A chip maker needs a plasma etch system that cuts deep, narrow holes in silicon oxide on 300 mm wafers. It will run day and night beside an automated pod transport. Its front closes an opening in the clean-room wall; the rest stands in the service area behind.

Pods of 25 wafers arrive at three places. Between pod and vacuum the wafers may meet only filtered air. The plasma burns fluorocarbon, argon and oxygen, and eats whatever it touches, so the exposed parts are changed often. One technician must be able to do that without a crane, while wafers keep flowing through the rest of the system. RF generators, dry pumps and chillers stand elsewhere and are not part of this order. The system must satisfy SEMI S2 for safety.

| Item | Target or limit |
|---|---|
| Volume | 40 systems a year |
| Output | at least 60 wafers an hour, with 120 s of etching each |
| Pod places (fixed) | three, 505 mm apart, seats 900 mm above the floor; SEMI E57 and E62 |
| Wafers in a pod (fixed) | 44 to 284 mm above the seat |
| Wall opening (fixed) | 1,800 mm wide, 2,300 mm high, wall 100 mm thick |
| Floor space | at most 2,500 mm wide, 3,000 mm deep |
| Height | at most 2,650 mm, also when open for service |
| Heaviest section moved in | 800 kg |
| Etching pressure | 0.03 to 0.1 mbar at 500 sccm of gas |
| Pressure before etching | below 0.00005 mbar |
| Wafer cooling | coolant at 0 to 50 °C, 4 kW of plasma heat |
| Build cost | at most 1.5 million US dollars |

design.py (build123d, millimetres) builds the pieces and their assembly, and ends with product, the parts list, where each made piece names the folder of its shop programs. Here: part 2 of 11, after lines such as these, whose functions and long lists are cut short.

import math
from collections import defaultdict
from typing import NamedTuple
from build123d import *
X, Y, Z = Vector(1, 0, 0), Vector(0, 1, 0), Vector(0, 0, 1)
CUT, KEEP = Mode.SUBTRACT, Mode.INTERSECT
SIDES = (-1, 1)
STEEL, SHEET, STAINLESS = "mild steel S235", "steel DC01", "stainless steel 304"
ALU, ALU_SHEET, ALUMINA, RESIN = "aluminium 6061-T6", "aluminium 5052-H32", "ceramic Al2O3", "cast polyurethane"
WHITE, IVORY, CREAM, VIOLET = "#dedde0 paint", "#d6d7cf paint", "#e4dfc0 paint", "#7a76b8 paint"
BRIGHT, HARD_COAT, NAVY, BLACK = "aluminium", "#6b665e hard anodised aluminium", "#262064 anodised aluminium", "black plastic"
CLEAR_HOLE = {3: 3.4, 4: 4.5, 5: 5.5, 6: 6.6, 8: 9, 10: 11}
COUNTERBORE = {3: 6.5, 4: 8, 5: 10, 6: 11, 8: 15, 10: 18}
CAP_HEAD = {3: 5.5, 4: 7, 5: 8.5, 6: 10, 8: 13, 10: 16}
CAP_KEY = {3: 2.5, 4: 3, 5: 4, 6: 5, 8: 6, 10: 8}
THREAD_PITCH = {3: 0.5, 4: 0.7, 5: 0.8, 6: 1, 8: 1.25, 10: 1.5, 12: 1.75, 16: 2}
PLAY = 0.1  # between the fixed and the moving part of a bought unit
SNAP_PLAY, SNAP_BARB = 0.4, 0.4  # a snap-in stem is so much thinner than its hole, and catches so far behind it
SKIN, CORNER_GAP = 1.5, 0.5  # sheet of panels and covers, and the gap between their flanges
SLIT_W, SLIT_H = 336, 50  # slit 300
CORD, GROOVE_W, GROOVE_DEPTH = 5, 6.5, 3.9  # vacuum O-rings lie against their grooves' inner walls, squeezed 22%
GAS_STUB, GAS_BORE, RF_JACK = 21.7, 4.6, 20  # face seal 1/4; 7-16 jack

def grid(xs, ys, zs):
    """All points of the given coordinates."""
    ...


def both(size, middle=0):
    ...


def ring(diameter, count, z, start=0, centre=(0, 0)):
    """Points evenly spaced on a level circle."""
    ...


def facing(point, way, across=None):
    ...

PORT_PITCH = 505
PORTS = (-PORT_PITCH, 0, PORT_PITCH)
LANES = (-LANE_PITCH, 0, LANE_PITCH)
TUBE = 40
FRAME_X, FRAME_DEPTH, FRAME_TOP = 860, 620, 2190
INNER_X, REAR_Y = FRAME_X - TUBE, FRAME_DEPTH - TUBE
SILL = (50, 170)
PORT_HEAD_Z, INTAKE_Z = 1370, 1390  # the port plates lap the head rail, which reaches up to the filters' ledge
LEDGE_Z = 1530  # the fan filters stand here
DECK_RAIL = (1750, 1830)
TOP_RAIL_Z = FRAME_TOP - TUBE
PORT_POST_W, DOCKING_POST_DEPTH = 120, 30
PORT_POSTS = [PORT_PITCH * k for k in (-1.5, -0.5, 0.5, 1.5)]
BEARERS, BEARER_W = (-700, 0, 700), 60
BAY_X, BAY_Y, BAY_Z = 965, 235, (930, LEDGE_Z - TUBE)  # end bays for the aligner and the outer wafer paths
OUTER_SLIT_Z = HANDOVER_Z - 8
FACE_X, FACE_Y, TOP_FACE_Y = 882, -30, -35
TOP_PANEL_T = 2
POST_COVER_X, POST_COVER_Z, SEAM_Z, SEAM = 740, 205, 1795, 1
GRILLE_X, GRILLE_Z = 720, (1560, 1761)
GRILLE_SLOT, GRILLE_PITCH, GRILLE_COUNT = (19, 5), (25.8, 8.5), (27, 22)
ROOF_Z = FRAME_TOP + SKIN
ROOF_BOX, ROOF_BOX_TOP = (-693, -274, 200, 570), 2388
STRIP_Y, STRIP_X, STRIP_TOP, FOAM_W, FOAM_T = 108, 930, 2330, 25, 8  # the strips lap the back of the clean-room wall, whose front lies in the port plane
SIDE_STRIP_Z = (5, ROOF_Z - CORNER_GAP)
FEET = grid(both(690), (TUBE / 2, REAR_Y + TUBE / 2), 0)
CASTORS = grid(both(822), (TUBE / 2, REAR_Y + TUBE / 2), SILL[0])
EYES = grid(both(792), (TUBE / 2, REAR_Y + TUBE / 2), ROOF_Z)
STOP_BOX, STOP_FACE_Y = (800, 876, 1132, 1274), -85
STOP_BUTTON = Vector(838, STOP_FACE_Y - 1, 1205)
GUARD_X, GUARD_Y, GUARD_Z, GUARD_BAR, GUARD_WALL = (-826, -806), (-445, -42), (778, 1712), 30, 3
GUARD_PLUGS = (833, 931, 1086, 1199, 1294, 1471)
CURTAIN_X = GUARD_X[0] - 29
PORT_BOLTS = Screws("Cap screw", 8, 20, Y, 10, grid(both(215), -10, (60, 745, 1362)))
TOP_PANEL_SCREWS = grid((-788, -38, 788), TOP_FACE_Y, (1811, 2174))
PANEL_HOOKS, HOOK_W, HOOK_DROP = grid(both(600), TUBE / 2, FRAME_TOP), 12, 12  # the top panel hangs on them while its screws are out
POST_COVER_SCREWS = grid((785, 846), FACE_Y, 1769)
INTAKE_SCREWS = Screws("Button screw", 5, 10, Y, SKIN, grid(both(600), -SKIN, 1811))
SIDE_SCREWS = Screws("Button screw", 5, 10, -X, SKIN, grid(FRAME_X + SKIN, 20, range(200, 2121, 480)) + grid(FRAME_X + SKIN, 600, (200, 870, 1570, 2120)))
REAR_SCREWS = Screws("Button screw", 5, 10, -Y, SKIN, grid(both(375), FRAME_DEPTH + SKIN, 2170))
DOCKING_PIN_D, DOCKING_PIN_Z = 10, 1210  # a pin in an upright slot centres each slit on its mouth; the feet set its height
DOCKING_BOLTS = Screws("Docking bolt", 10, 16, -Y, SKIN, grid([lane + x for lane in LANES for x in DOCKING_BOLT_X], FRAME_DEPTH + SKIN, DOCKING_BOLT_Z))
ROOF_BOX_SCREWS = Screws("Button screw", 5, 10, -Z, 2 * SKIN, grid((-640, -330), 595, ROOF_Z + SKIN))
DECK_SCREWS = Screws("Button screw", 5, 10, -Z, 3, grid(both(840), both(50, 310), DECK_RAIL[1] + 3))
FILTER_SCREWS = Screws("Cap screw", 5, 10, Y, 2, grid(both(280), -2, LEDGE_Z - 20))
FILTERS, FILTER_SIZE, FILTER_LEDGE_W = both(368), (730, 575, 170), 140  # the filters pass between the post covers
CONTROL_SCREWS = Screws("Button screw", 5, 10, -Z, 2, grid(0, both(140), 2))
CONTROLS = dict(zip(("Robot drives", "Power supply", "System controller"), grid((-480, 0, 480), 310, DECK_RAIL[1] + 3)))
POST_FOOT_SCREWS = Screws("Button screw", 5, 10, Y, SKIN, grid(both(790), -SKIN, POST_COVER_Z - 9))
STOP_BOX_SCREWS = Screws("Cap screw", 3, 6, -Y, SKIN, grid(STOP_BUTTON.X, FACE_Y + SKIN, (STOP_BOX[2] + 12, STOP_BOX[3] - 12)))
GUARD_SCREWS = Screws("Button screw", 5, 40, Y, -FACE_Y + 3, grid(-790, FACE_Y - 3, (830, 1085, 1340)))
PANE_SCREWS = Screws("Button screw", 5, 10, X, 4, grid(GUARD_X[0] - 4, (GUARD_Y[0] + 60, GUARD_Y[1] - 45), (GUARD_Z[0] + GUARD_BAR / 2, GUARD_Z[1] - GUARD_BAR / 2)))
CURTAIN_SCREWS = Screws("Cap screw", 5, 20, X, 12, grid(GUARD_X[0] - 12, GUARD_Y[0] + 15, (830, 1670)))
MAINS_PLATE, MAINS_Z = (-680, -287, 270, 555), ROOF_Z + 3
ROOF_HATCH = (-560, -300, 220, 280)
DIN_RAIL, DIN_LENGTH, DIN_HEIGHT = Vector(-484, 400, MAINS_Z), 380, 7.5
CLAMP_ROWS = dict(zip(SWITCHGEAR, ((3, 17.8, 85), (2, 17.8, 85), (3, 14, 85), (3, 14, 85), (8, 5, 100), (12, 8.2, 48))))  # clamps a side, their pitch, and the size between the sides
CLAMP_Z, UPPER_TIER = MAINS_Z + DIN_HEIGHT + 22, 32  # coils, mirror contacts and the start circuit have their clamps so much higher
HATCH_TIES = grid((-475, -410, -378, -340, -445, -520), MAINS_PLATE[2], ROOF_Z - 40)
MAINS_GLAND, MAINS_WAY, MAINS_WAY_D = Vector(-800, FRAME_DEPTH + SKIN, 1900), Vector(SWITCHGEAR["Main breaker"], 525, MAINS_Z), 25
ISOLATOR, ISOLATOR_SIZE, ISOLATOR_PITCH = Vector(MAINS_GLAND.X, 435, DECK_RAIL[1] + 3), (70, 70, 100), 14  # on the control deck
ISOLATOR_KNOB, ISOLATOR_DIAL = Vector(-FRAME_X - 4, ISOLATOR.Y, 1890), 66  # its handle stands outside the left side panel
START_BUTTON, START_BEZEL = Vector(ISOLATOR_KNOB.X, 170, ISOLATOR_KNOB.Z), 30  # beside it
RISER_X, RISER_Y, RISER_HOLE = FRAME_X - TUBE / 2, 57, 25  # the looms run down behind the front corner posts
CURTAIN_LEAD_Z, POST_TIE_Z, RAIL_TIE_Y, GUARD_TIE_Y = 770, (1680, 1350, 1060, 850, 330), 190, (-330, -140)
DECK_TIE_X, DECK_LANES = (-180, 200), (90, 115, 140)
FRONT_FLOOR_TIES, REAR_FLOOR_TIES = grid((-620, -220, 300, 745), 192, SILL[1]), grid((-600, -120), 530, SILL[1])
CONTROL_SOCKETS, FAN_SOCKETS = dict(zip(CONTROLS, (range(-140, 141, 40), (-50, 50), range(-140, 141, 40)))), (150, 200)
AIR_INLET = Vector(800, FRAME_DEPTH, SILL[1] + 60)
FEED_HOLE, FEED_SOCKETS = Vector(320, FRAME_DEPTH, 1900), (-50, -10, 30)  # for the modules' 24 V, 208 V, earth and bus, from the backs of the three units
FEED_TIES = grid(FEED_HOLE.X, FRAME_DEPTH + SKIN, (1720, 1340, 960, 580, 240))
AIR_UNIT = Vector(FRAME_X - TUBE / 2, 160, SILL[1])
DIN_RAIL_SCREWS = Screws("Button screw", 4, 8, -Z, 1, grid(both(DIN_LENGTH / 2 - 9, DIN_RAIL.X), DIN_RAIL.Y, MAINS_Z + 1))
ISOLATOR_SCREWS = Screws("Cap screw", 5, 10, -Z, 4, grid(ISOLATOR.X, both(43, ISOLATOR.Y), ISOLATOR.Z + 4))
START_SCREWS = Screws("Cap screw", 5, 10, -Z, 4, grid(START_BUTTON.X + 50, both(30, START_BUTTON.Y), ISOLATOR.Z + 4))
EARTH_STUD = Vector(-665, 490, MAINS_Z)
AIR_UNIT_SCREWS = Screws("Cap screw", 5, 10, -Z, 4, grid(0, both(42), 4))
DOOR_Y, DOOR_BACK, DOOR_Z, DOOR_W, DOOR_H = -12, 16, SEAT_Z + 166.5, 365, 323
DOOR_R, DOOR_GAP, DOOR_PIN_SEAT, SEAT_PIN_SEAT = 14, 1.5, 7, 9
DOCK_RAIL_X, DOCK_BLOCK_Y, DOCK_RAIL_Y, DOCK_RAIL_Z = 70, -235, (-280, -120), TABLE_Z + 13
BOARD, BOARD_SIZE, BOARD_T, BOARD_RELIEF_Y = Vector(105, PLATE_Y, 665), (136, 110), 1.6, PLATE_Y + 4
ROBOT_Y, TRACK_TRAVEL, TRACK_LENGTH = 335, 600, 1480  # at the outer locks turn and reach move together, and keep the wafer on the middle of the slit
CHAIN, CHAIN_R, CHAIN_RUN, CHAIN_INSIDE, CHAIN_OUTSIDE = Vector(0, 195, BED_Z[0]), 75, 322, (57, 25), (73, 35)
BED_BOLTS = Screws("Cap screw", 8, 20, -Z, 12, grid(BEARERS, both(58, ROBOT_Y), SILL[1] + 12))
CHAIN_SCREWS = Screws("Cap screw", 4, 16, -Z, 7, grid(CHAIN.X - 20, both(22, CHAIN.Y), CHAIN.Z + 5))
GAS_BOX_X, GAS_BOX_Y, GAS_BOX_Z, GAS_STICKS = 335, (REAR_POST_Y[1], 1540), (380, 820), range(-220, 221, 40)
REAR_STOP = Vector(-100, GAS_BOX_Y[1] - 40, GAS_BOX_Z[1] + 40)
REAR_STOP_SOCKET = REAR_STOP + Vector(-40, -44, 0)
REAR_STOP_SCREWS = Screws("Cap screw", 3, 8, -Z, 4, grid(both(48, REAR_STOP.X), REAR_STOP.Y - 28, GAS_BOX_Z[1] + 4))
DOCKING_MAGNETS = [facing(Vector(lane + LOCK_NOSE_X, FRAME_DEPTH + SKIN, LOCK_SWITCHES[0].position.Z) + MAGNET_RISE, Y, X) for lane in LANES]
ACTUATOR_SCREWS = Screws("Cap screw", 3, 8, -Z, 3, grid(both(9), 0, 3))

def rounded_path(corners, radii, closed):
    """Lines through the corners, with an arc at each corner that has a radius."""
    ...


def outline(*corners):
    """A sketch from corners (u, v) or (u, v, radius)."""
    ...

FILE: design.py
def symmetric(*corners):
    """A sketch from its right half."""
    return outline(*corners, *[(-c[0], *c[1:]) for c in reversed(corners)])


def rect(u0, u1, v0, v1, r=0):
    return outline((u0, v0, r), (u1, v0, r), (u1, v1, r), (u0, v1, r))


def disc(d, u=0, v=0):
    return Face(Wire.make_circle(d / 2, Plane((u, v, 0))))


def lever(r0, r1, length):
    """Two circles, at the origin and at length along u, and their tangents."""
    s = (r0 - r1) / length
    c = math.sqrt(1 - s * s)
    a, b, e, f = (r0 * s, r0 * c), (r0 * s, -r0 * c), (length + r1 * s, -r1 * c), (length + r1 * s, r1 * c)
    return Face(Wire([Edge.make_three_point_arc(a, (-r0, 0), b), Edge.make_line(b, e), Edge.make_three_point_arc(e, (length + r1, 0), f), Edge.make_line(f, a)]))


def pierced(sketch, holes):
    return Face(sketch.outer_wire(), [hole.outer_wire() for hole in holes])


def coved(sketches, radius):
    """The sketches as one, with its inside corners rounded for the cutter."""
    face = sketches[0].fuse(*sketches[1:]).clean().face()
    inside = [v for v in face.outer_wire().vertices() if sum(face.is_inside(p) for p in ring(0.2, 72, 0, 1, tuple(v))) > 38]
    return face.fillet_2d(radius, inside)


def stadium(a, b, width):
    """A round-ended strip between two points (u, v)."""
    return Pos(*a) * Rot(0, 0, math.degrees(math.atan2(b[1] - a[1], b[0] - a[0]))) * lever(width / 2, width / 2, math.dist(a, b))


def groove(seat):
    """An O-ring's groove. seat(grown) is the sketch of its inner wall, grown outward."""
    return pierced(seat(GROOVE_W), [seat(0)])


def round_seat(bore):
    return lambda grown: disc(bore + 2 * grown)


def o_ring(seat):
    """As it lies in a groove that opens upward at z = 0."""
    path = Pos(0, 0, CORD / 2 - GROOVE_DEPTH) * seat(CORD / 2).outer_wire()
    with BuildPart() as seal:
        sweep(facing(path @ 0, path % 0, Z) * disc(CORD), path)
    return seal.part


def round_o_ring(bore):
    with BuildPart() as seal:
        Torus((bore + CORD) / 2, CORD / 2)
    return seal.part


def folded(t, *corners):
    """Section of a bent sheet that lies left of the corners; the inside radius is t, or a corner's third number."""
    points = [Vector(*c[:2]) for c in corners]
    ways = [(b - a).normalized() for a, b in zip(points, points[1:])]
    near, far = [], []
    for k, point in enumerate(points):
        a, b = ways[max(k - 1, 0)], ways[min(k, len(ways) - 1)]
        other = point + Z.cross(a + b) * (t / (1 + a.dot(b)))
        r, turn = corners[k][2] if len(corners[k]) > 2 else t, a.cross(b).Z
        radii = (0, 0) if abs(turn) < 1e-9 else (r + t, r) if turn > 0 else (r, r + t)
        near.append((point.X, point.Y, radii[0]))
        far.append((other.X, other.Y, radii[1]))
    return outline(*near, *reversed(far))


def plane(axis, at):
    """The sketch plane across an axis: (u, v) is (y, z), (x, z) or (x, y)."""
    return Plane(axis * at, Y if axis == X else X, -Y if axis == Y else axis)


def prism(sketches, axis, start, end, mode=Mode.ADD):
    sketches = sketches if isinstance(sketches, list) else [sketches]
    extrude([plane(axis, min(start, end)) * sketch for sketch in sketches], amount=abs(end - start), dir=axis, mode=mode)


def block(x0, x1, y0, y1, z0, z1, mode=Mode.ADD):
    with Locations(((x0 + x1) / 2, (y0 + y1) / 2, (z0 + z1) / 2)):
        Box(abs(x1 - x0), abs(y1 - y0), abs(z1 - z0), mode=mode)


def rod(d, points, way, length, mode=Mode.ADD):
    with Locations(*[facing(point, way) for point in (points if isinstance(points, list) else [points])]):
        Cylinder(d / 2, length, align=(Align.CENTER, Align.CENTER, Align.MIN), mode=mode)


def drill(d, points, way, depth):
    rod(d, points, way, depth, CUT)


def turned(*profile, at=(0, 0, 0), way=Z, mode=Mode.ADD):
    """Revolves corners (radius, height)."""
    revolve(facing(at, way) * (Plane.XZ * outline(*profile)), Axis(at, way), mode=mode)


def hexagon(flats, point, way, length, mode=Mode.ADD):
    sketch = outline(*[(p.X, p.Y) for p in ring(flats / math.cos(math.pi / 6), 6, 0)])
    extrude(facing(point, way) * sketch, amount=length, dir=way, mode=mode)


def box_tube(axis, u0, u1, v0, v1, start, end, wall=3):
    prism(pierced(rect(u0, u1, v0, v1, wall), [rect(u0 + wall, u1 - wall, v0 + wall, v1 - wall)]), axis, start, end)


def bent_tube(d, radius, *corners, wall=2):
    points = [Vector(c) for c in corners]
    path = rounded_path(points, [0, *[radius] * (len(points) - 2), 0], False)
    sweep(facing(points[0], points[1] - points[0]) * pierced(disc(d), [disc(d - 2 * wall)]), path)


def tray(axis, at, u0, u1, v0, v1, ends, lips=(0, 0, 0, 0), t=SKIN):
    """A sheet with its outer face at `at`, and flanges on the sides u0, u1, v0, v1 that reach to `ends` (None: no flange).
    A lip turns outward (+) or inward (-) at a flange's end."""
    ends = ends if isinstance(ends, tuple) else (ends,) * 4
    depths = [None if end is None else (end - at) * (-1 if axis == Y else 1) for end in ends]
    sign = math.copysign(1, next(depth for depth in depths if depth))
    deep, zone = [depth and abs(depth) for depth in depths], [2 * t if depth else 0 for depth in depths]

    def section(a, b, k):
        start = [(a + t - lips[k] if lips[k] > 0 else a - lips[k], deep[k] - t * (lips[k] > 0))] * bool(lips[k]) + [(a, deep[k] - t * (lips[k] > 0))] if deep[k] else []
        end = [(b, deep[k + 1] - t * (lips[k + 1] > 0))] + [(b - t + lips[k + 1] if lips[k + 1] > 0 else b + lips[k + 1], deep[k + 1] - t * (lips[k + 1] > 0))] * bool(lips[k + 1]) if deep[k + 1] else []
        corners = [(u, n * sign) for u, n in (*start, (a, 0), (b, 0), *end)]
        return folded(t, *(corners if sign > 0 else corners[::-1]))

    with BuildPart() as sheet:
        prism(section(u0, u1, 0), Y, v0 + zone[2], v1 - zone[3])
        prism(section(v0, v1, 2), X, u0 + zone[0], u1 - zone[1])
        for k, (edge, inward) in enumerate(((u0, t), (u1, -t), (v0, t), (v1, -t))):  # the flanges' ears close the corners
            if deep[k]:
                high = (sign * 2.5 * t, sign * (deep[k] - 2.5 * t * bool(lips[k])))
                if k < 2:
                    block(edge, edge + inward, v0 + (t + CORNER_GAP) * bool(deep[2]), v1 - (t + CORNER_GAP) * bool(deep[3]), *high)
                else:
                    block(u0, u1, edge, edge + inward, *high)
    add(plane(axis, at) * sheet.part)


def mirrored(part):
    with BuildPart() as other:
        add(part)
        mirror(about=Plane.YZ, mode=Mode.REPLACE)
    return other.part


def carried(screws, place):
    """The pattern of a part that stands at place, in the coordinates of what carries it."""
    way = (place * Pos(screws.way)).position - place.position
    return screws._replace(way=way, points=[(place * Pos(point)).position for point in screws.points])


def clear(*patterns, sunk=0, wider=0):
    """Clearance holes, counterbored so far behind the heads; in ceramics the counterbores are wider."""
    for s in patterns:
        drill(CLEAR_HOLE[s.d], s.points, s.way, s.grip)
        if sunk:
            drill(COUNTERBORE[s.d] + wider, s.points, -s.way, sunk)
        if s.kind == "Countersunk screw":
            for point in s.points:
                turned((0, 0), (1.12 * s.d, 0), (0, 1.12 * s.d), at=point, way=s.way, mode=CUT)


def tapped(*patterns):
    for s in patterns:
        drill(s.d, [point + s.way * s.grip for point in s.points], s.way, s.length - s.grip + 2 * THREAD_PITCH[s.d])


def own_screws(*patterns):
    """The cap screws that come with a bought unit. They are drawn in one with it"""
    for s in patterns:
        with Locations(*[facing(point, -s.way) for point in s.points]):
            add(make_cap_screw(s.d, s.length))


def own_seal(seat, point, way):
    """A bought unit's O-ring, squeezed into its groove in the face that looks along way. It is drawn in one with it"""
    for inner, outer, mode in ((0, 4, CUT), (0.3, 3.4, Mode.ADD)):
        extrude(facing(point, way, Y if way.X else X) * pierced(seat(outer), [seat(inner)]), amount=2.3, dir=-way, mode=mode)


def gas_stub(point, way):
    """Face seal 1/4, male."""
    tip = GAS_STUB
    hexagon(15.9, point, way, tip - 15.7)
    turned((0, 0), (7.14, 0), (7.14, tip - 4.8), (6.1, tip - 4.8), (6.1, tip - 0.4), (4.4, tip - 0.4), (4.1, tip), (3.75, tip), (3.45, tip - 0.4), (0, tip - 0.4), at=point, way=way)


def rf_jack(point, way):
    """7-16 jack, M29 x 1.5."""
    turned((0, 0), (16, 0), (16, 4), (14.5, 4), (14.5, RF_JACK), (11.3, RF_JACK), (11.3, RF_JACK - 8), (3.5, RF_JACK - 8), (3.5, RF_JACK), (0, RF_JACK), at=point, way=way)


def tie_bridges(points, way, along, depth):
    """Pairs of slots in sheet; a cable tie goes round the web between them."""
    extrude([facing(point, way, along) * rect(*both(5), *both(2, v), 1.5) for point in points for v in both(6)], amount=depth, dir=way, mode=CUT)


def tie_holes(points, way, across, wall, d=6):
    """Pairs of holes in a wall, for cable ties."""
    drill(d, [Vector(point) + across * off for point in points for off in both(5)], way, wall)


def snap_stem(hole, wall, length, out=Z):
    """A slit stem behind the origin, whose two barbed arms catch behind a wall."""
    neck, barb, behind = (hole - SNAP_PLAY) / 2, hole / 2 + SNAP_BARB, -wall - PLAY
    turned((neck - 1, 0), (neck, 0), (neck, behind), (barb, behind), (neck, behind - 3), (neck, -length), (neck - 1, -length), way=out)
    prism(rect(*both(1), *both(barb + 1)), out, -length, 0, CUT)


def sockets(d, points, way, length=8):
    """Round sockets that stand on a unit's face."""
    points = points if isinstance(points, list) else [points]
    rod(d, points, way, length)
    drill(d - 3, [Vector(point) + way * length for point in points], -way, 1)


# ---------------------------------------------------------------- the parts list

PIECES = {}


def made(material, finish, **more):
    def listed(make):
        PIECES[make.__name__[5:].replace("_", " ").capitalize()] = {"folder": make.__name__[5:], "material": material, "finish": finish, **more}
        return make
    return listed


def bought(name, material, finish, grams, threads=(), **more):
    def listed(make):
        PIECES[make.__name__[5:].replace("_", " ").capitalize()] = {"bought": name, "material": material, "finish": finish, "grams": grams, **({"threads": list(threads)} if threads else {}), **more}
        return make
    return listed


def thread(male, d, start, way, length, pitch=None):
    return [{"male": male, "d": d, "pitch": pitch or THREAD_PITCH[d], "from": tuple(Vector(start)), "to": tuple(Vector(start) + way * length)}]


def takes(*patterns):
    """The tapped holes of a bought unit."""
    return [t for s in patterns for point in s.points for t in thread(False, s.d, point + s.way * s.grip, s.way, s.length - s.grip + 2 * THREAD_PITCH[s.d])]


def brings(*patterns):
    """The threads of a bought unit's own screws."""
    return [t for s in patterns for point in s.points for t in thread(True, s.d, point + s.way * s.grip, s.way, s.length - s.grip)]


# ---------------------------------------------------------------- standard parts

SCREW_STANDARD = {"Cap screw": "ISO4762", "Button screw": "ISO7380", "Countersunk screw": "ISO10642", "Hexagon bolt": "ISO4017"}


def shank(d, length):
    return (0, -length), (0.38 * d, -length), (d / 2, 0.12 * d - length)


def make_cap_screw(d, length):
    with BuildPart() as screw:
        turned(*shank(d, length), (d / 2, 0), (CAP_HEAD[d] / 2, 0), (CAP_HEAD[d] / 2, 0.9 * d), (0.45 * CAP_HEAD[d], d), (0, d))
        hexagon(CAP_KEY[d], (0, 0, d), -Z, 0.55 * d, CUT)
    return screw.part


def make_button_screw(d, length):
    with BuildPart() as screw:
        turned(*shank(d, length), (d / 2, 0), (0.95 * d, 0), (0.95 * d, 0.08 * d), (0.75 * d, 0.35 * d), (0.4 * d, 0.55 * d), (0, 0.55 * d))
        hexagon(0.6 * d, (0, 0, 0.55 * d), -Z, 0.33 * d, CUT)
    return screw.part


def make_countersunk_screw(d, length):
    with BuildPart() as screw:
        turned(*shank(d, length), (d / 2, -0.62 * d), (1.12 * d, 0), (0, 0))
        hexagon(0.65 * d, (0, 0, 0), -Z, 0.44 * d, CUT)
    return screw.part


def make_hexagon_bolt(d, length):
    with BuildPart() as bolt:
        turned(*shank(d, length), (d / 2, 0), (0, 0))
        hexagon(CAP_HEAD[d], (0, 0, 0), Z, 0.66 * d)
    return bolt.part


@bought("ISO4026 M4x8", "stainless steel", "stainless", 0.7)
def make_set_screw():
    with BuildPart() as screw:
        turned((0, -8), (1.5, -8), (2, -7.5), (2, 0), (0, 0))
        hexagon(2, (0, 0, 0), -Z, 3, CUT)
    return screw.part


def rail_section(width, height, waist, play=0):
    """Section of a profile rail, grown by the play."""
    w, n = width / 2 + play, waist / 2 + play
    return symmetric((w, -play), (w, 0.45 * height), (n, 0.58 * height), (n, 0.68 * height), (w, 0.8 * height), (w, height + play))


@bought("swivel machine foot, stud M16 x 85, pad 52, 800 kg", "zinc steel", "blackened steel", 420, thread(True, 16, (0, 0, 45), Z, 85))
def make_levelling_foot():
    with BuildPart() as foot:
        turned((0, 0), (26, 0), (26, 16), (22, 22), (12, 26), (8, 34), (8, 130), (0, 130))
        hexagon(24, (0, 0, 34), Z, 11)
    return foot.part


# ---------------------------------------------------------------- cabinet frame: welded square tube

def port_bolts_at(*xs):
    return [carried(PORT_BOLTS, Pos(x, 0, 0)) for x in xs]


def sill(y):
    box_tube(X, y, y + TUBE, *SILL, -FRAME_X, FRAME_X, 5)
    drill(16, [p + Z * SILL[0] for p in FEET], Z, 5)
    drill(12, CASTORS, Z, 5)


@made(STEEL, IVORY)
def make_front_sill():
    with BuildPart() as tube:
        sill(0)
        tapped(*port_bolts_at(*PORTS))
        drill(12, grid((*both(811), *both(846)), 0, 85), Y, 5)  # anchor bracket threads
    return tube.part


@made(STEEL, IVORY)
def make_rear_sill():
    with BuildPart() as tube:
        sill(REAR_Y)
        tapped(DOCKING_BOLTS)
    return tube.part


@made(STEEL, IVORY)
def make_end_sill():
    with BuildPart() as tube:
        box_tube(Y, *both(TUBE / 2), *SILL, TUBE, REAR_Y, 5)
        tie_holes([(0, ROBOT_Y, SILL[1])], -Z, X, 5)
        tapped(carried(AIR_UNIT_SCREWS, Pos(0, AIR_UNIT.Y, AIR_UNIT.Z)))
    return tube.part


@made(STEEL, IVORY)
def make_track_bearer():
    with BuildPart() as tube:
        box_tube(Y, *both(BEARER_W / 2), SILL[1] - TUBE, SILL[1], TUBE, REAR_Y, 4)
        tapped(BED_BOLTS, carried(CHAIN_SCREWS, Pos(0, ROBOT_Y, 0)))
    return tube.part


@made(STEEL, IVORY)
def make_right_corner_post():
    with BuildPart() as tube:
        box_tube(Z, INNER_X, FRAME_X, 0, TUBE, SILL[1], TOP_RAIL_Z)
        drill(5, POST_COVER_SCREWS, Y, 3 - FACE_Y)
        drill(18, grid(STOP_BUTTON.X, 0, (CURTAIN_LEAD_Z, STOP_BUTTON.Z)), Y, TUBE)  # for the leads of light curtain and stop button
        tie_holes(grid(RISER_X, TUBE, POST_TIE_Z), -Y, X, 3)
        tapped(SIDE_SCREWS)
    return tube.part


@made(STEEL, IVORY)
def make_left_corner_post():
    return mirrored(make_right_corner_post())


@made(STEEL, IVORY)
def make_port_post():
    with BuildPart() as tube:
        box_tube(Z, *both(PORT_POST_W / 2), 0, TUBE, SILL[1], PORT_HEAD_Z, 4)
        tapped(*port_bolts_at(*both(PORT_PITCH / 2)), carried(GUARD_SCREWS, Pos(-PORT_POSTS[0], 0, 0)), *[carried(POST_FOOT_SCREWS, Pos(x, 0, 0)) for x in both(PORT_POSTS[0])])
    return tube.part


@made(STEEL, IVORY)
def make_port_head_rail():
    with BuildPart() as tube:
        box_tube(X, 0, TUBE, PORT_HEAD_Z, LEDGE_Z - TUBE, -INNER_X, INNER_X)
    return tube.part


@made(STEEL, IVORY)
def make_front_ledge():
    with BuildPart() as tube:
        box_tube(X, 0, TUBE, LEDGE_Z - TUBE, LEDGE_Z, -INNER_X, INNER_X)
        tapped(*[carried(FILTER_SCREWS, Pos(x, 0, 0)) for x in FILTERS])
    return tube.part


@made(STEEL, IVORY)
def make_deck_rail():
    with BuildPart() as tube:
        box_tube(X, 0, TUBE, *DECK_RAIL, -INNER_X, INNER_X)
        drill(5, [Vector(side * p.X, 0, p.Z) for p in POST_COVER_SCREWS for side in SIDES] + [Vector(p.X, 0, p.Z) for p in TOP_PANEL_SCREWS], Y, 3)
        tapped(INTAKE_SCREWS)
    return tube.part


@made(STEEL, IVORY)
def make_front_top_rail():
    with BuildPart() as tube:
        box_tube(X, 0, TUBE, TOP_RAIL_Z, FRAME_TOP, -FRAME_X, FRAME_X, 4)
        drill(5, TOP_PANEL_SCREWS, Y, 4 - TOP_FACE_Y)
        drill(HOOK_W + 2, PANEL_HOOKS, -Z, 4)
        drill(10, EYES, -Z, TUBE + SKIN)
    return tube.part


@made(STEEL, IVORY)
def make_rear_top_rail():
    with BuildPart() as tube:
        box_tube(X, REAR_Y, FRAME_DEPTH, TOP_RAIL_Z, FRAME_TOP, -FRAME_X, FRAME_X, 4)
        drill(10, EYES, -Z, TUBE + SKIN)
        tapped(REAR_SCREWS, ROOF_BOX_SCREWS)
    return tube.part


@made(STEEL, IVORY)
def make_rear_ledge():
    with BuildPart() as tube:
        box_tube(X, REAR_Y, FRAME_DEPTH, LEDGE_Z - TUBE, LEDGE_Z, -FRAME_X, FRAME_X)
        tapped(REAR_SCREWS)
    return tube.part


def rear_corner_post(z0, z1):
    box_tube(Z, *both(TUBE / 2), *both(TUBE / 2), z0, z1)
    tapped(carried(SIDE_SCREWS, Pos(TUBE / 2 - FRAME_X, TUBE / 2 - FRAME_DEPTH, 0)))


@made(STEEL, IVORY)
def make_lower_rear_post():
    with BuildPart() as tube:
        rear_corner_post(SILL[1], BAY_Z[0])
    return tube.part


@made(STEEL, IVORY)
def make_upper_rear_post():
    with BuildPart() as tube:
        rear_corner_post(LEDGE_Z, TOP_RAIL_Z)
    return tube.part


@made(STEEL, IVORY)
def make_docking_post():  # shallow, so that wafer and blade pass it
    with BuildPart() as tube:
        box_tube(Z, *both(TUBE), FRAME_DEPTH - DOCKING_POST_DEPTH, FRAME_DEPTH, SILL[1], LEDGE_Z - TUBE)
    return tube.part


@made(STEEL, IVORY)
def make_side_rail():
    with BuildPart() as tube:
        box_tube(Y, *both(TUBE / 2), -TUBE, 0, TUBE, REAR_Y)
        drill(5, [Vector(0, p.Y, 0) for p in DECK_SCREWS.points[:2]], -Z, 3)
        tie_holes([(0, RAIL_TIE_Y, 0)], -Z, X, 3)
        drill(RISER_HOLE, (0, RISER_Y, 0), -Z, TUBE)
    return tube.part


@made(STEEL, IVORY)
def make_filter_ledge():  # closes the ceiling beside a filter
    with BuildPart() as tube:
        box_tube(Y, FRAME_X - FILTER_LEDGE_W, FRAME_X, *both(TUBE / 2), TUBE, REAR_Y)
        drill(RISER_HOLE, (RISER_X, RISER_Y, TUBE / 2), -Z, TUBE)
    return tube.part


@made(STEEL, IVORY)
def make_middle_ledge():  # closes the ceiling between the filters
    with BuildPart() as tube:
        box_tube(Y, *both(TUBE / 2), LEDGE_Z - TUBE, LEDGE_Z, TUBE, REAR_Y)
    return tube.part


@bought("low swivel castor 40 x 36, stem M12, 200 kg", "zinc steel", "blackened steel", 420, thread(True, 12, (0, 0, 0), Z, 20))
def make_castor():
    with BuildPart() as castor:
        turned((0, 20), (6, 20), (6, 0), (24, 0), (24, -7), (0, -7))
        prism(outline((-22, -6), (18, -6), (-8, -37, 8), (-26, -37, 8)), X, -21, 21)
        rod(40, (-18, -16, -29), X, 36)
    return castor.part


@bought("long-shank lifting eye bolt M10 x 45, 230 kg, steel C15E, zinc-plated", "forged steel C15E", "zinc steel", 115, thread(True, 10, (0, 0, 0), -Z, 45))
def make_eye_bolt():  # its thread holds in both walls of the rail
    with BuildPart() as eye:
        turned(*shank(10, 45), (5, 0), (12.5, 0), (12.5, 4), (8, 8), (0, 8))
        with Locations(facing((0, 0, 23), Y)):
            Torus(17.5, 4.8)
    return eye.part


# ---------------------------------------------------------------- cabinet skins

@made(SHEET, WHITE)
def make_top_panel():
    with BuildPart() as panel:
        tray(Y, TOP_FACE_Y, *both(FACE_X - 2), SEAM_Z + SEAM, FRAME_TOP + 2, (0, 0, -2, 0), t=TOP_PANEL_T)
        prism([rect(*both(8, p.X), -8, 5, 2) for p in INTAKE_SCREWS.points], Z, SEAM_Z, SEAM_Z + 5, CUT)  # it lifts past these screws
        for x, y, z in PANEL_HOOKS:
            prism(folded(TOP_PANEL_T, (-5, z), (y - 1, z), (y - 1, z - HOOK_DROP)), X, *both(HOOK_W / 2, x))
        drill(8.5, TOP_PANEL_SCREWS[2:4], Y, TOP_PANEL_T)
        prism([stadium((p.X - 1, p.Z), (p.X + 1, p.Z), 8.5) for p in TOP_PANEL_SCREWS[:2] + TOP_PANEL_SCREWS[4:]], Y, TOP_FACE_Y, TOP_FACE_Y + TOP_PANEL_T, CUT)  # slots under the outer screws
    return panel.part


def post_cover():
    tray(Y, FACE_Y, POST_COVER_X + SEAM, FACE_X, POST_COVER_Z, SEAM_Z - SEAM, 0, (0, 0, 18, 0))
    drill(8.5, POST_COVER_SCREWS, Y, SKIN)
    clear(POST_FOOT_SCREWS)


@made(SHEET, WHITE)
def make_right_post_cover():
    with BuildPart() as cover:
        post_cover()
        clear(STOP_BOX_SCREWS)
        drill(18, (STOP_BUTTON.X, FACE_Y, STOP_BUTTON.Z), Y, SKIN)  # the stop button's wires
    return cover.part


@made(SHEET, WHITE)
def make_left_post_cover():
    with BuildPart() as cover:
        post_cover()
        mirror(about=Plane.YZ, mode=Mode.REPLACE)
        clear(GUARD_SCREWS)
        drill(14, (-STOP_BUTTON.X, FACE_Y, CURTAIN_LEAD_Z), Y, SKIN)
    return cover.part


@made(SHEET, WHITE)
def make_intake_panel():
    with BuildPart() as panel:
        tray(Y, FACE_Y, *both(POST_COVER_X - SEAM), INTAKE_Z + SEAM, SEAM_Z - SEAM, 0, (0, 0, 0, 28))
        prism(rect(*both(GRILLE_X), *GRILLE_Z, 3), Y, FACE_Y, FACE_Y + SKIN, CUT)
        clear(INTAKE_SCREWS)
        drill(8.5, TOP_PANEL_SCREWS, Y, -TOP_FACE_Y)
    return panel.part


@made(SHEET, WHITE)
def make_intake_grille():
    """One of the two slotted fields, about its middle."""
    (w, h), (across, up), (columns, rows) = GRILLE_SLOT, GRILLE_PITCH, GRILLE_COUNT
    slots = [rect(*both(w / 2, (i - (columns - 1) / 2) * across), *both(h / 2, (k - (rows - 1) / 2) * up)) for i in range(columns) for k in range(rows)]
    with BuildPart() as grille:
        prism(pierced(rect(*both(GRILLE_X / 2 + 1), *both((GRILLE_Z[1] - GRILLE_Z[0]) / 2 + 14)), slots), Y, 0, SKIN)
    return grille.part


def panel_screw(reach):
    turned(*shank(5, reach + 8), (2.5, -reach), (4, -reach), (4, 0), (7.5, 0), (7.5, 11), (6.5, 12), (0, 12))
    block(-8, 8, -0.6, 0.6, 10, 12, CUT)

@bought("captive knurled panel screw M5, shoulder 8 x 35", "stainless steel", "stainless", 30, thread(True, 5, (0, 0, TOP_FACE_Y), -Z, 8))
def make_top_panel_screw():
    with BuildPart() as screw:
        panel_screw(-TOP_FACE_Y)
    return screw.part


@bought("captive knurled panel screw M5, shoulder 8 x 30", "stainless steel", "stainless", 28, thread(True, 5, (0, 0, FACE_Y), -Z, 8))
def make_post_cover_screw():
    with BuildPart() as screw:
        panel_screw(-FACE_Y)
    return screw.part


@made(SHEET, WHITE)
def make_side_panel():
    inside = BAY_Y + 10
    with BuildPart() as panel:
        prism(outline((2, SILL[1] - 20), (FRAME_DEPTH, SILL[1] - 20), (FRAME_DEPTH, BAY_Z[0] + 10), (inside, BAY_Z[0] + 10, 5), (inside, BAY_Z[1] - 10, 5), (FRAME_DEPTH, BAY_Z[1] - 10), (FRAME_DEPTH, FRAME_TOP), (2, FRAME_TOP)), X, 0, SKIN)
        clear(carried(SIDE_SCREWS, Pos(-FRAME_X, 0, 0)))
    return panel.part


@made(SHEET, WHITE)
def make_switch_side_panel():  # the left one
    with BuildPart() as panel:
        add(make_side_panel())
        drill(ISOLATOR_DIAL + 2, (0, ISOLATOR_KNOB.Y, ISOLATOR_KNOB.Z), X, SKIN)
        drill(START_BEZEL + 2, (0, START_BUTTON.Y, START_BUTTON.Z), X, SKIN)
    return panel.part


@made(SHEET, WHITE)
def make_end_bay():
    with BuildPart() as bay:
        tray(X, BAY_X - FRAME_X - SKIN, BAY_Y, FRAME_DEPTH, *both((BAY_Z[1] - BAY_Z[0]) / 2), (0, None, 0, 0))
    return bay.part


@made(SHEET, WHITE)
def make_rear_panel():
    edge = symmetric((FRAME_X, SILL[0] + 30), (FRAME_X, BAY_Z[0]), (BAY_X, BAY_Z[0]), (BAY_X, BAY_Z[1]), (FRAME_X, BAY_Z[1]), (FRAME_X, FRAME_TOP))
    mouths = [rect(*both(SLIT_W / 2 + 2, x), *both(SLIT_H / 2 + 5, OUTER_SLIT_Z), 8) for x in LANES]
    with BuildPart() as panel:
        prism(pierced(edge, mouths), Y, FRAME_DEPTH, FRAME_DEPTH + SKIN)
        prism([stadium(*[(x, z) for z in both(4, DOCKING_PIN_Z)], DOCKING_PIN_D + 0.4) for x in LANES], Y, FRAME_DEPTH, FRAME_DEPTH + SKIN, CUT)
        drill(12, AIR_INLET, Y, SKIN)
        drill(50, FEED_HOLE, Y, SKIN)
        tie_bridges(FEED_TIES, -Y, Z, SKIN)
        drill(25, MAINS_GLAND, -Y, SKIN)
        clear(REAR_SCREWS, DOCKING_BOLTS)
        tapped(*[carried(ACTUATOR_SCREWS, place) for place in DOCKING_MAGNETS])
    return panel.part


@made(SHEET, WHITE)
def make_roof():
    with BuildPart() as roof:
        prism(pierced(rect(*both(FRAME_X), 1, FRAME_DEPTH), [rect(*ROOF_HATCH, 10)]), Z, FRAME_TOP, ROOF_Z)
        drill(8, [EARTH_STUD, *DIN_RAIL_SCREWS.points], -Z, 10)
        drill(11, EYES, -Z, SKIN)
        drill(MAINS_WAY_D, MAINS_WAY, -Z, 10)
        prism([rect(*both(HOOK_W / 2 + 2, p.X), -5, p.Y + 5, 2) for p in PANEL_HOOKS], Z, FRAME_TOP, ROOF_Z, CUT)
        clear(ROOF_BOX_SCREWS)
    return roof.part


@made(SHEET, VIOLET)
def make_roof_box():
    with BuildPart() as box:
        tray(Z, ROOF_BOX_TOP, *ROOF_BOX, ROOF_Z, (0, 0, 0, 38))
        prism([rect(x, x + 49, *both(3.5, 2340 - 15 * k), 3.5) for x in (-540, -476) for k in range(8)], Y, ROOF_BOX[2], ROOF_BOX[2] + SKIN, CUT)
        clear(ROOF_BOX_SCREWS)
    return box.part


@made(SHEET, WHITE)
def make_side_strip():  # closes the wall opening beside the cabinet
    with BuildPart() as strip:
        prism(folded(SKIN, (0, STRIP_Y + 30), (0, STRIP_Y), (STRIP_X - FRAME_X - SKIN, STRIP_Y)), Z, *both((SIDE_STRIP_Z[1] - SIDE_STRIP_Z[0]) / 2))
    return strip.part


@made("foam", "white plastic")
def make_side_strip_foam():
    edge = STRIP_X - FRAME_X - SKIN
    with BuildPart() as foam:
        block(edge - FOAM_W, edge, STRIP_Y - FOAM_T, STRIP_Y, *both((SIDE_STRIP_Z[1] - SIDE_STRIP_Z[0]) / 2))
    return foam.part


@made(SHEET, WHITE)
def make_top_strip():  # closes the wall opening above the roof
    with BuildPart() as strip:
        prism(folded(SKIN, (STRIP_Y + 15, STRIP_TOP), (STRIP_Y, STRIP_TOP), (STRIP_Y, ROOF_Z), (STRIP_Y + 30, ROOF_Z)), X, *both(STRIP_X))
    return strip.part


@made("foam", "white plastic")
def make_top_strip_foam():
    inner = STRIP_X - FOAM_W
    with BuildPart() as foam:
        prism(symmetric((inner, STRIP_TOP - FOAM_W), (inner, ROOF_Z), (STRIP_X, ROOF_Z), (STRIP_X, STRIP_TOP)), Y, STRIP_Y - FOAM_T, STRIP_Y)
    return foam.part


@made(SHEET, IVORY)
def make_foot_strip():  # closes the wall opening under the front sill, behind feet and castors
    back = STRIP_Y + SKIN
    with BuildPart() as strip:
        prism(folded(SKIN, (back, SIDE_STRIP_Z[0]), (back, SILL[0]), (10, SILL[0])), X, *both(FRAME_X))
        drill(32, [p + Z * SILL[0] for p in FEET[::2]], -Z, SKIN)
        drill(50, CASTORS[::2], -Z, SKIN)
    return strip.part


@made(STAINLESS, "stainless")
def make_slotted_floor():
    slots = [rect(*both(8, x), y, y + 110, 8) for x in range(-780, 781, 40) for y in (60, 455) if y < ROBOT_Y or abs(x - CHAIN.X) > 60]
    with BuildPart() as floor:
        prism(pierced(rect(*both(INNER_X - 2), TUBE + 2, REAR_Y - 2), slots), Z, SILL[1], SILL[1] + 2)
        clear(BED_BOLTS)
        tie_bridges(FRONT_FLOOR_TIES + REAR_FLOOR_TIES, Z, X, 2)
        clear(carried(CHAIN_SCREWS, Pos(0, ROBOT_Y, 0)))
    return floor.part


@made(ALU_SHEET, BRIGHT)
def make_control_deck():
    with BuildPart() as deck:
        prism(folded(3, (70, DECK_RAIL[1] + 30), (70, DECK_RAIL[1]), (550, DECK_RAIL[1]), (550, DECK_RAIL[1] + 30)), X, *both(FRAME_X - 4))
        clear(DECK_SCREWS)
        tapped(ISOLATOR_SCREWS, START_SCREWS, *[carried(CONTROL_SCREWS, Pos(p)) for p in CONTROLS.values()])
        tie_bridges(grid(DECK_TIE_X, DECK_LANES, DECK_RAIL[1]), Z, X, 3)
    return deck.part


FAN_FILTER = "fan filter unit 730 x 575 x 170, U15, 650 m3/h, EC motor 208 V 120 W"


@bought(FAN_FILTER, "aluminium frame, glass fibre paper", "#8d9094 paint", 15000)
def make_fan_filter():
    w, d, h = FILTER_SIZE
    with BuildPart() as case:
        block(*both(w / 2), *both(d / 2, FRAME_DEPTH / 2), LEDGE_Z, LEDGE_Z + 70)
        block(*both(w / 2 - 5), *both(d / 2 - 5, FRAME_DEPTH / 2), LEDGE_Z + 70, LEDGE_Z + h)
        prism(folded(2, (0, LEDGE_Z - 32), (0, LEDGE_Z), (30, LEDGE_Z)), X, *both(300))
        drill(260, (0, FRAME_DEPTH / 2, LEDGE_Z + h), -Z, 70)
        rod(20, (0, FRAME_DEPTH / 2, LEDGE_Z + h - 70), Z, 40)
        prism([pierced(disc(bore + 4, 0, FRAME_DEPTH / 2), [disc(bore, 0, FRAME_DEPTH / 2)]) for bore in range(20, 250, 20)], Z, LEDGE_Z + h, LEDGE_Z + h + 2)  # finger guard
        for angle in (45, 135):
            prism(Pos(0, FRAME_DEPTH / 2) * Rot(0, 0, angle) * rect(*both(145), *both(1.5)), Z, LEDGE_Z + h, LEDGE_Z + h + 3)
        sockets(12, grid(FAN_SOCKETS, RISER_Y, LEDGE_Z + h), Z)
        clear(FILTER_SCREWS)
    return case.part


@bought(FAN_FILTER, "aluminium", BLACK, 2000)
def make_filter_fan():
    z = LEDGE_Z + FILTER_SIZE[2] - 70 + PLAY
    with BuildPart() as fan:
        turned((10 + PLAY, 0), (120, 0), (120, 3), (40, 3), (35, 45), (10 + PLAY, 45), at=(0, FRAME_DEPTH / 2, z))
        prism([Pos(0, FRAME_DEPTH / 2) * Rot(0, 0, 360 * k / 7) * outline((60, 0), (62, -1), (105, 50), (103, 51)) for k in range(7)], Z, z + 3, z + 55)
    return fan.part


def control_case(piece, width, height):
    block(*both(width / 2), *both(125), 0, height)
    block(*both(40), *both(150), 0, 2)
    prism([rect(*both(2, x), 20, height - 20) for x in range(20 - width // 2, width // 2 - 10, 20)], Y, 123, 125, CUT)
    sockets(12, grid(CONTROL_SOCKETS[piece], -125, 60), -Y)
    clear(CONTROL_SCREWS)


@bought("industrial system controller with safety inputs and outputs and fused 24 V field bus ports, 24 V 120 W", "steel and electronics", "dark grey paint", 9000)
def make_system_controller():
    with BuildPart() as case:
        control_case("System controller", 400, 180)
        sockets(12, grid(FEED_SOCKETS, 125, 60), Y)
    return case.part


@bought("five-axis servo drive unit with short-circuit braking at power-off and three fused outlets 24 V 16 A, 208 V 2700 W", "steel and electronics", "zinc steel", 11000)
def make_robot_drives():
    with BuildPart() as case:
        control_case("Robot drives", 360, 220)
        sockets(17, grid(CONTROL_SOCKETS["Robot drives"][:5], -125, 60), -Y)
        sockets(12, grid(FEED_SOCKETS, 125, 60), Y)
    return case.part


@bought("power distribution unit, three-phase 208 V 2800 W: supply 24 V fused 10 A, three fused outlets 208 V 6 A, earth bar", "steel and electronics", BRIGHT, 3200)
def make_power_supply():
    with BuildPart() as case:
        control_case("Power supply", 160, 90)
        sockets(12, grid(FEED_SOCKETS, 125, 60), Y)
        block(FEED_SOCKETS[0] - 10, FEED_SOCKETS[-1] + 10, 123, 133, 18, 32)
        drill(6, grid(FEED_SOCKETS, 133, 25), -Y, 8)
    return case.part


# ---------------------------------------------------------------- mains, air and cable holders

@made(SHEET, WHITE)
def make_mains_plate():  # its flange leads the cables through the roof
    x0, x1, front, back = MAINS_PLATE
    with BuildPart() as plate:
        prism(rect(x0, x1, front + 16, back, 4), Z, ROOF_Z, MAINS_Z)
        prism(folded(3, (front + 20, MAINS_Z), (front, MAINS_Z), (front, ROOF_Z - 60)), X, ROOF_HATCH[0] + 15, ROOF_HATCH[1] - 15)
        tie_bridges(HATCH_TIES, Y, Z, 3)
        drill(6, EARTH_STUD, -Z, 3)
        drill(MAINS_WAY_D, MAINS_WAY, -Z, 3)
        tapped(DIN_RAIL_SCREWS)
    return plate.part


@bought("top-hat rail EN 60715 35 x 7.5, 380 long", "zinc steel", "zinc steel", 125)
def make_din_rail():
    with BuildPart() as rail:
        prism(Pos(DIN_RAIL.Y, DIN_RAIL.Z) * symmetric((13.5, 0), (13.5, 6.5), (17.5, 6.5), (17.5, DIN_HEIGHT), (12.5, DIN_HEIGHT), (12.5, 1)), X, *both(DIN_LENGTH / 2, DIN_RAIL.X))
        clear(DIN_RAIL_SCREWS)
    return rail.part


def rail_device(piece, width, shoulder, nose, depth):
    """A unit whose latches snap behind the rail's flanges; z = 0 is the rail's face, and its terminals open to both sides."""
    poles, pitch, height = CLAMP_ROWS[piece]
    prism(symmetric((16.8, -1), (16.8, -1.5), (18, -5.5), (19, -5.5), (19, 12), (20, 12), (20, -5.5), (height / 2, -5.5), (height / 2, shoulder), (nose / 2, shoulder), (nose / 2, depth)), X, *both(width / 2))
    block(*both(width / 2), *both(17.5), -1, 0, CUT)
    xs = [pitch * (k - (poles - 1) / 2) for k in range(poles)]
    for side in SIDES:
        drill(min(8, 0.7 * pitch), grid(xs, side * height / 2, CLAMP_Z - MAINS_Z - DIN_HEIGHT), Y * -side, 8)
        drill(min(7, 0.6 * pitch), grid(xs, side * (height + nose) / 4, shoulder), -Z, 4)


MAIN_SWITCH = "rotary main switch 3-pole 40 A 400 V with earth terminal, detent, padlock handle and two foot screws"


@bought(MAIN_SWITCH, "pa6", "#e2c713 plastic", 480, brings(ISOLATOR_SCREWS))
def make_main_switch():
    (x, y, z), (w, d, h) = ISOLATOR, ISOLATOR_SIZE
    with BuildPart() as case:
        prism(rect(*both(w / 2, x), *both(d / 2, y), 3), Z, z, z + h)
        prism(rect(*both(10, x), *both(d / 2 + 16, y), 3), Z, z, z + ISOLATOR_SCREWS.grip)
        rod(30, ISOLATOR_KNOB, X, x - ISOLATOR_KNOB.X)
        rod(ISOLATOR_DIAL, ISOLATOR_KNOB, X, 8)
        drill(10 + PLAY, ISOLATOR_KNOB, X, 30 + PLAY)
        for side in SIDES:
            drill(8, grid([x + ISOLATOR_PITCH * (k - 1.5) for k in range(4)], y + side * d / 2, MAINS_GLAND.Z), Y * -side, 8)
        clear(ISOLATOR_SCREWS)
        own_screws(ISOLATOR_SCREWS)
    return case.part


@bought(MAIN_SWITCH, "pa6", "#d8413f plastic", 40)
def make_main_switch_handle():
    with BuildPart() as handle:
        turned((0, -30), (5, -30), (5, PLAY), (26, PLAY), (26, 8, 2), (0, 8))
        prism(rect(*both(7), *both(25), 4), Z, 8, 26)
        drill(8, (-7, 14, 17), X, 14)  # for the padlock
    return handle.part


START = "enclosed push button 22 mm with spring return, 1 NO, M8 socket and two foot screws, 24 V"


@bought(START, "pa6", "grey plastic", 150, brings(START_SCREWS))
def make_start_switch():  # only this brings the contactors in again after a stop or a loss of mains
    (x, y, z), floor = START_BUTTON, ISOLATOR.Z
    with BuildPart() as case:
        prism(rect(x + 10, x + 70, *both(20, y), 3), Z, floor, z + 24)
        prism(rect(*both(10, START_SCREWS.points[0].X), *both(38, y), 3), Z, floor, floor + START_SCREWS.grip)
        rod(START_BEZEL, START_BUTTON, X, 10)
        drill(22 + 2 * PLAY, START_BUTTON, X, 16)
        sockets(8, START_BUTTON + X * 70, X)
        own_screws(START_SCREWS)
    return case.part


@bought(START, "pa6", "green plastic", 5)
def make_start_button():
    with BuildPart() as cap:
        rod(22, START_BUTTON, X, 12)
    return cap.part


@bought("circuit breaker 3-pole C32 400 V", "pa6", "light grey plastic", 380)
def make_main_breaker():
    with BuildPart() as case:
        rail_device("Main breaker", 53.4, 44, 45, 68)
        block(*both(24), 2, 10, 68, 76)
    return case.part


@bought("circuit breaker 2-pole C2 400 V", "pa6", "light grey plastic", 250)
def make_supply_breaker():
    with BuildPart() as case:
        rail_device("Supply breaker", 35.6, 44, 45, 68)
        block(*both(15), 2, 10, 68, 76)
    return case.part


CONTACTOR = "contactor 3-pole 25 A, 40 A resistive, with mirror contact, coil 208 V"


@bought(CONTACTOR, "pa6", "dark grey plastic", 530)
def make_main_contactor():
    with BuildPart() as case:
        rail_device("Main contactor", 45, 68, 51, 97)
    return case.part


@bought(CONTACTOR, "pa6", "dark grey plastic", 530)
def make_second_contactor():  # in series with the first
    return make_main_contactor()


@bought("safety relay for two two-channel stop loops, with monitored manual start and contactor feedback, supply 208 V, inputs 24 V", "pa6", "#e2c713 plastic", 340)
def make_safety_relay():
    with BuildPart() as case:
        rail_device("Safety relay", 45, 95, 80, 115)
    return case.part


@bought("bridged fuse terminal block, 12 ways 6 mm2 41 A, with end stops", "pa6", "grey plastic", 200)
def make_terminal_row():
    with BuildPart() as row:
        rail_device("Terminal row", 108, 32, 30, 42)
    return row.part


@bought("earth stud M6 with toothed collar and nut", "brass", "brass", 14, thread(True, 6, (0, 0, 0), -Z, 6))
def make_earth_stud():
    with BuildPart() as stud:
        rod(6, (0, 0, -6), Z, 26)
        hexagon(13, (0, 0, 0), Z, 6)
        hexagon(10, (0, 0, 10), Z, 5)
    return stud.part


@bought("cable gland M25 x 1.5, snap-in, cable 9 to 17 mm, nylon", "pa6", "grey plastic", 18)
def make_mains_gland():
    with BuildPart() as gland:
        turned((0, -8), (12, -8), (13, -SKIN), (12.5, -SKIN), (12.5, 0), (13, 0), (13, 30, 6), (0, 30))
        for z, height in ((0, 7), (12, 10)):
            hexagon(30, (0, 0, z), Z, height)
        drill(13.5, (0, 0, -8), Z, 38)
    return gland.part


@bought("screw-in cable tie mount, stud M4 x 4", "pa6", "white plastic", 2, thread(True, 4, (0, 0, 0), -Z, 4))
def make_tie_mount():
    with BuildPart() as mount:
        block(*both(6), *both(4), 0, 6)
        block(*both(3), *both(4), 2, 4, CUT)
        rod(4, (0, 0, 0), -Z, 4)
    return mount.part


@bought("filter regulator G1/4, 6 bar, with lock-out valve, solenoid dump valve, push-in outlets, and vacuum ejector with its own suction and blow-off valves and vacuum switch, 24 V 5 W", "aluminium", "grey paint", 620)
def make_air_unit():
    with BuildPart() as unit:
        prism(rect(*both(18), *both(50), 3), Z, 0, 4)
        prism(rect(*both(18), *both(32), 3), Z, 4, 110)
        turned((0, 110), (16, 110), (16, 135), (14, 135), (14, 160, 3), (0, 160))
        rod(26, (-18, 0, 90), -X, 10)
        prism([rect(*both(5, y), 32, 68, 1) for y in (0, 12, 24)], X, -32, -18)  # the aligner's suction valve, blow-off valve and vacuum switch
        sockets(8, (0, -32, 60), -Y)
        clear(AIR_UNIT_SCREWS)
    return unit.part


# ---------------------------------------------------------------- emergency-off and side guard

@made(SHEET, WHITE)
def make_stop_box():
    with BuildPart() as box:
        tray(Y, STOP_FACE_Y, *STOP_BOX, FACE_Y, (0, 0, -20, -20))
        drill(22.3, STOP_BUTTON, Y, 3)
        tapped(STOP_BOX_SCREWS)
    return box.part


@bought("emergency-off legend plate with guard ring, 22 mm", "polycarbonate", "#e2c713 plastic", 40)
def make_stop_guard():
    with BuildPart() as guard:
        prism(rect(*both(35), -70, 66, 3), Z, -1, 0)
        turned((31, 0), (34, 0), (37, 34), (35, 34))
        drill(22.3, (0, 0, 0), -Z, 1)
    return guard.part


STOP = "emergency-off mushroom switch, 22 mm mount, short body, twist release, 2 NC"


@bought(STOP, "pa6", BLACK, 42, thread(True, 22, (0, 0, -0.5), -Z, 12.5, 1.5))
def make_stop_switch():
    with BuildPart() as body:
        turned((0, -13), (11, -13), (11, 0), (14.75, 0), (14.75, 11), (8 + PLAY, 11), (8 + PLAY, -5), (0, -5))
        block(*both(7.5), *both(7.5), -44, -13)
    return body.part


@bought(STOP, "pa6", "#d8413f plastic", 14)
def make_stop_button():
    with BuildPart() as head:
        turned((0, 0), (8, 0), (8, 20), (20, 20), (20, 37, 5), (0, 39))
    return head.part


@bought(STOP, "pa6", "grey plastic", 4, thread(False, 22, (0, 0, -2.5), -Z, 6, 1.5))
def make_stop_nut():
    with BuildPart() as nut:
        turned((11, -2.5), (14.5, -2.5), (14.5, -8.5), (11, -8.5))
    return nut.part


REAR_STOP_UNIT = "enclosed emergency-off station with guard ring, twist release, 2 NC, M12 socket and two foot screws"


@bought(REAR_STOP_UNIT, "polycarbonate", "#e2c713 plastic", 210, brings(REAR_STOP_SCREWS))
def make_rear_stop_station():  # on each gas box
    (x, y, z), roof = REAR_STOP, GAS_BOX_Z[1]
    with BuildPart() as case:
        prism(rect(*both(z - roof, x), roof, 2 * z - roof, 4), Y, y - 55, y)
        prism(rect(*both(56, x), *both(10, REAR_STOP_SCREWS.points[0].Y), 3), Z, roof, roof + REAR_STOP_SCREWS.grip)
        turned((31, 0), (34, 0), (37, 34), (35, 34), at=REAR_STOP, way=Y)
        rod(29.5, REAR_STOP, Y, 11)
        drill(16 + 2 * PLAY, REAR_STOP - Y * 5, Y, 16)
        sockets(12, REAR_STOP_SOCKET, -X)
        own_screws(REAR_STOP_SCREWS)
    return case.part


@bought(REAR_STOP_UNIT, "pa6", "#d8413f plastic", 14)
def make_rear_stop_button():
    return make_stop_button()


@made(STEEL, WHITE)
def make_guard_rail():
    with BuildPart() as tube:
        box_tube(Y, *GUARD_X, *both(GUARD_BAR / 2), *GUARD_Y, GUARD_WALL)
        drill(5, [Vector(GUARD_X[0], p.Y, 0) for p in PANE_SCREWS.points[::2]], X, GUARD_WALL)
        tie_holes(grid(sum(GUARD_X) / 2, GUARD_TIE_Y, -GUARD_BAR / 2), Z, X * 0.9, GUARD_WALL, CLEAR_HOLE[4])
    return tube.part


@made(STEEL, WHITE)
def make_guard_root_post():
    with BuildPart() as tube:
        box_tube(Z, *GUARD_X, GUARD_Y[1] - 60, GUARD_Y[1], GUARD_Z[0] + GUARD_BAR, GUARD_Z[1] - GUARD_BAR, 2)
        drill(13, grid(sum(GUARD_X) / 2, GUARD_Y[1] - 60, GUARD_PLUGS), Y, 2)
    return tube.part


@made(STEEL, WHITE)
def make_guard_front_post():
    with BuildPart() as tube:
        box_tube(Z, *GUARD_X, GUARD_Y[0], GUARD_Y[0] + GUARD_BAR, GUARD_Z[0] + GUARD_BAR, GUARD_Z[1] - GUARD_BAR, GUARD_WALL)
        tapped(CURTAIN_SCREWS)
    return tube.part


@made(SHEET, WHITE)
def make_guard_bracket():
    with BuildPart() as bracket:
        prism(folded(3, (-766, FACE_Y), (GUARD_X[1], FACE_Y), (GUARD_X[1], GUARD_Y[1] - 25)), Z, GUARD_Z[0] + GUARD_BAR + 2, 1522)
        clear(GUARD_SCREWS)
    return bracket.part


@made("acrylic", "clear")
def make_guard_pane():
    with BuildPart() as pane:
        prism(rect(GUARD_Y[0] + 38, GUARD_Y[1] - 20, GUARD_Z[0] + 4, GUARD_Z[1] - 4, 4), X, GUARD_X[0] - 4, GUARD_X[0])
        clear(PANE_SCREWS)
    return pane.part


@bought("light curtain bar, 30 mm resolution, 800 high, type 4, 24 V", "aluminium", "#c9b218 paint", 1035)
def make_light_curtain():
    section = lambda inset: rect(CURTAIN_X + inset, GUARD_X[0] - inset, GUARD_Y[0] + inset, GUARD_Y[0] + 34 - inset, 3)
    with BuildPart() as bar:
        prism(section(1), Z, 850, 1654)
        for ends in ((GUARD_Z[0] + 2, 850), (1654, 1716)):
            prism(section(0), Z, *ends)
        fillet(bar.edges().group_by(Axis.Z)[-1], 2.5)
        clear(CURTAIN_SCREWS, sunk=20)
    return bar.part


# ---------------------------------------------------------------- load port

def door_outline(grown=0):
    return rect(*both(DOOR_W / 2 + grown), *both(DOOR_H / 2 + grown, DOOR_Z), DOOR_R + grown)


def dock_guide(side, y):
    """Rails hang under the dock, carriages stand on the table."""
    return Pos(side * DOCK_RAIL_X, y, DOCK_RAIL_Z) * Rot(0, 180, 0)


def board_relief():
    """Room for the leads under the port's board, which lies on the rim."""
    return (*both(BOARD_SIZE[0] / 2 - 9, BOARD.X), *both(BOARD_SIZE[1] / 2 - 2, BOARD.Z))
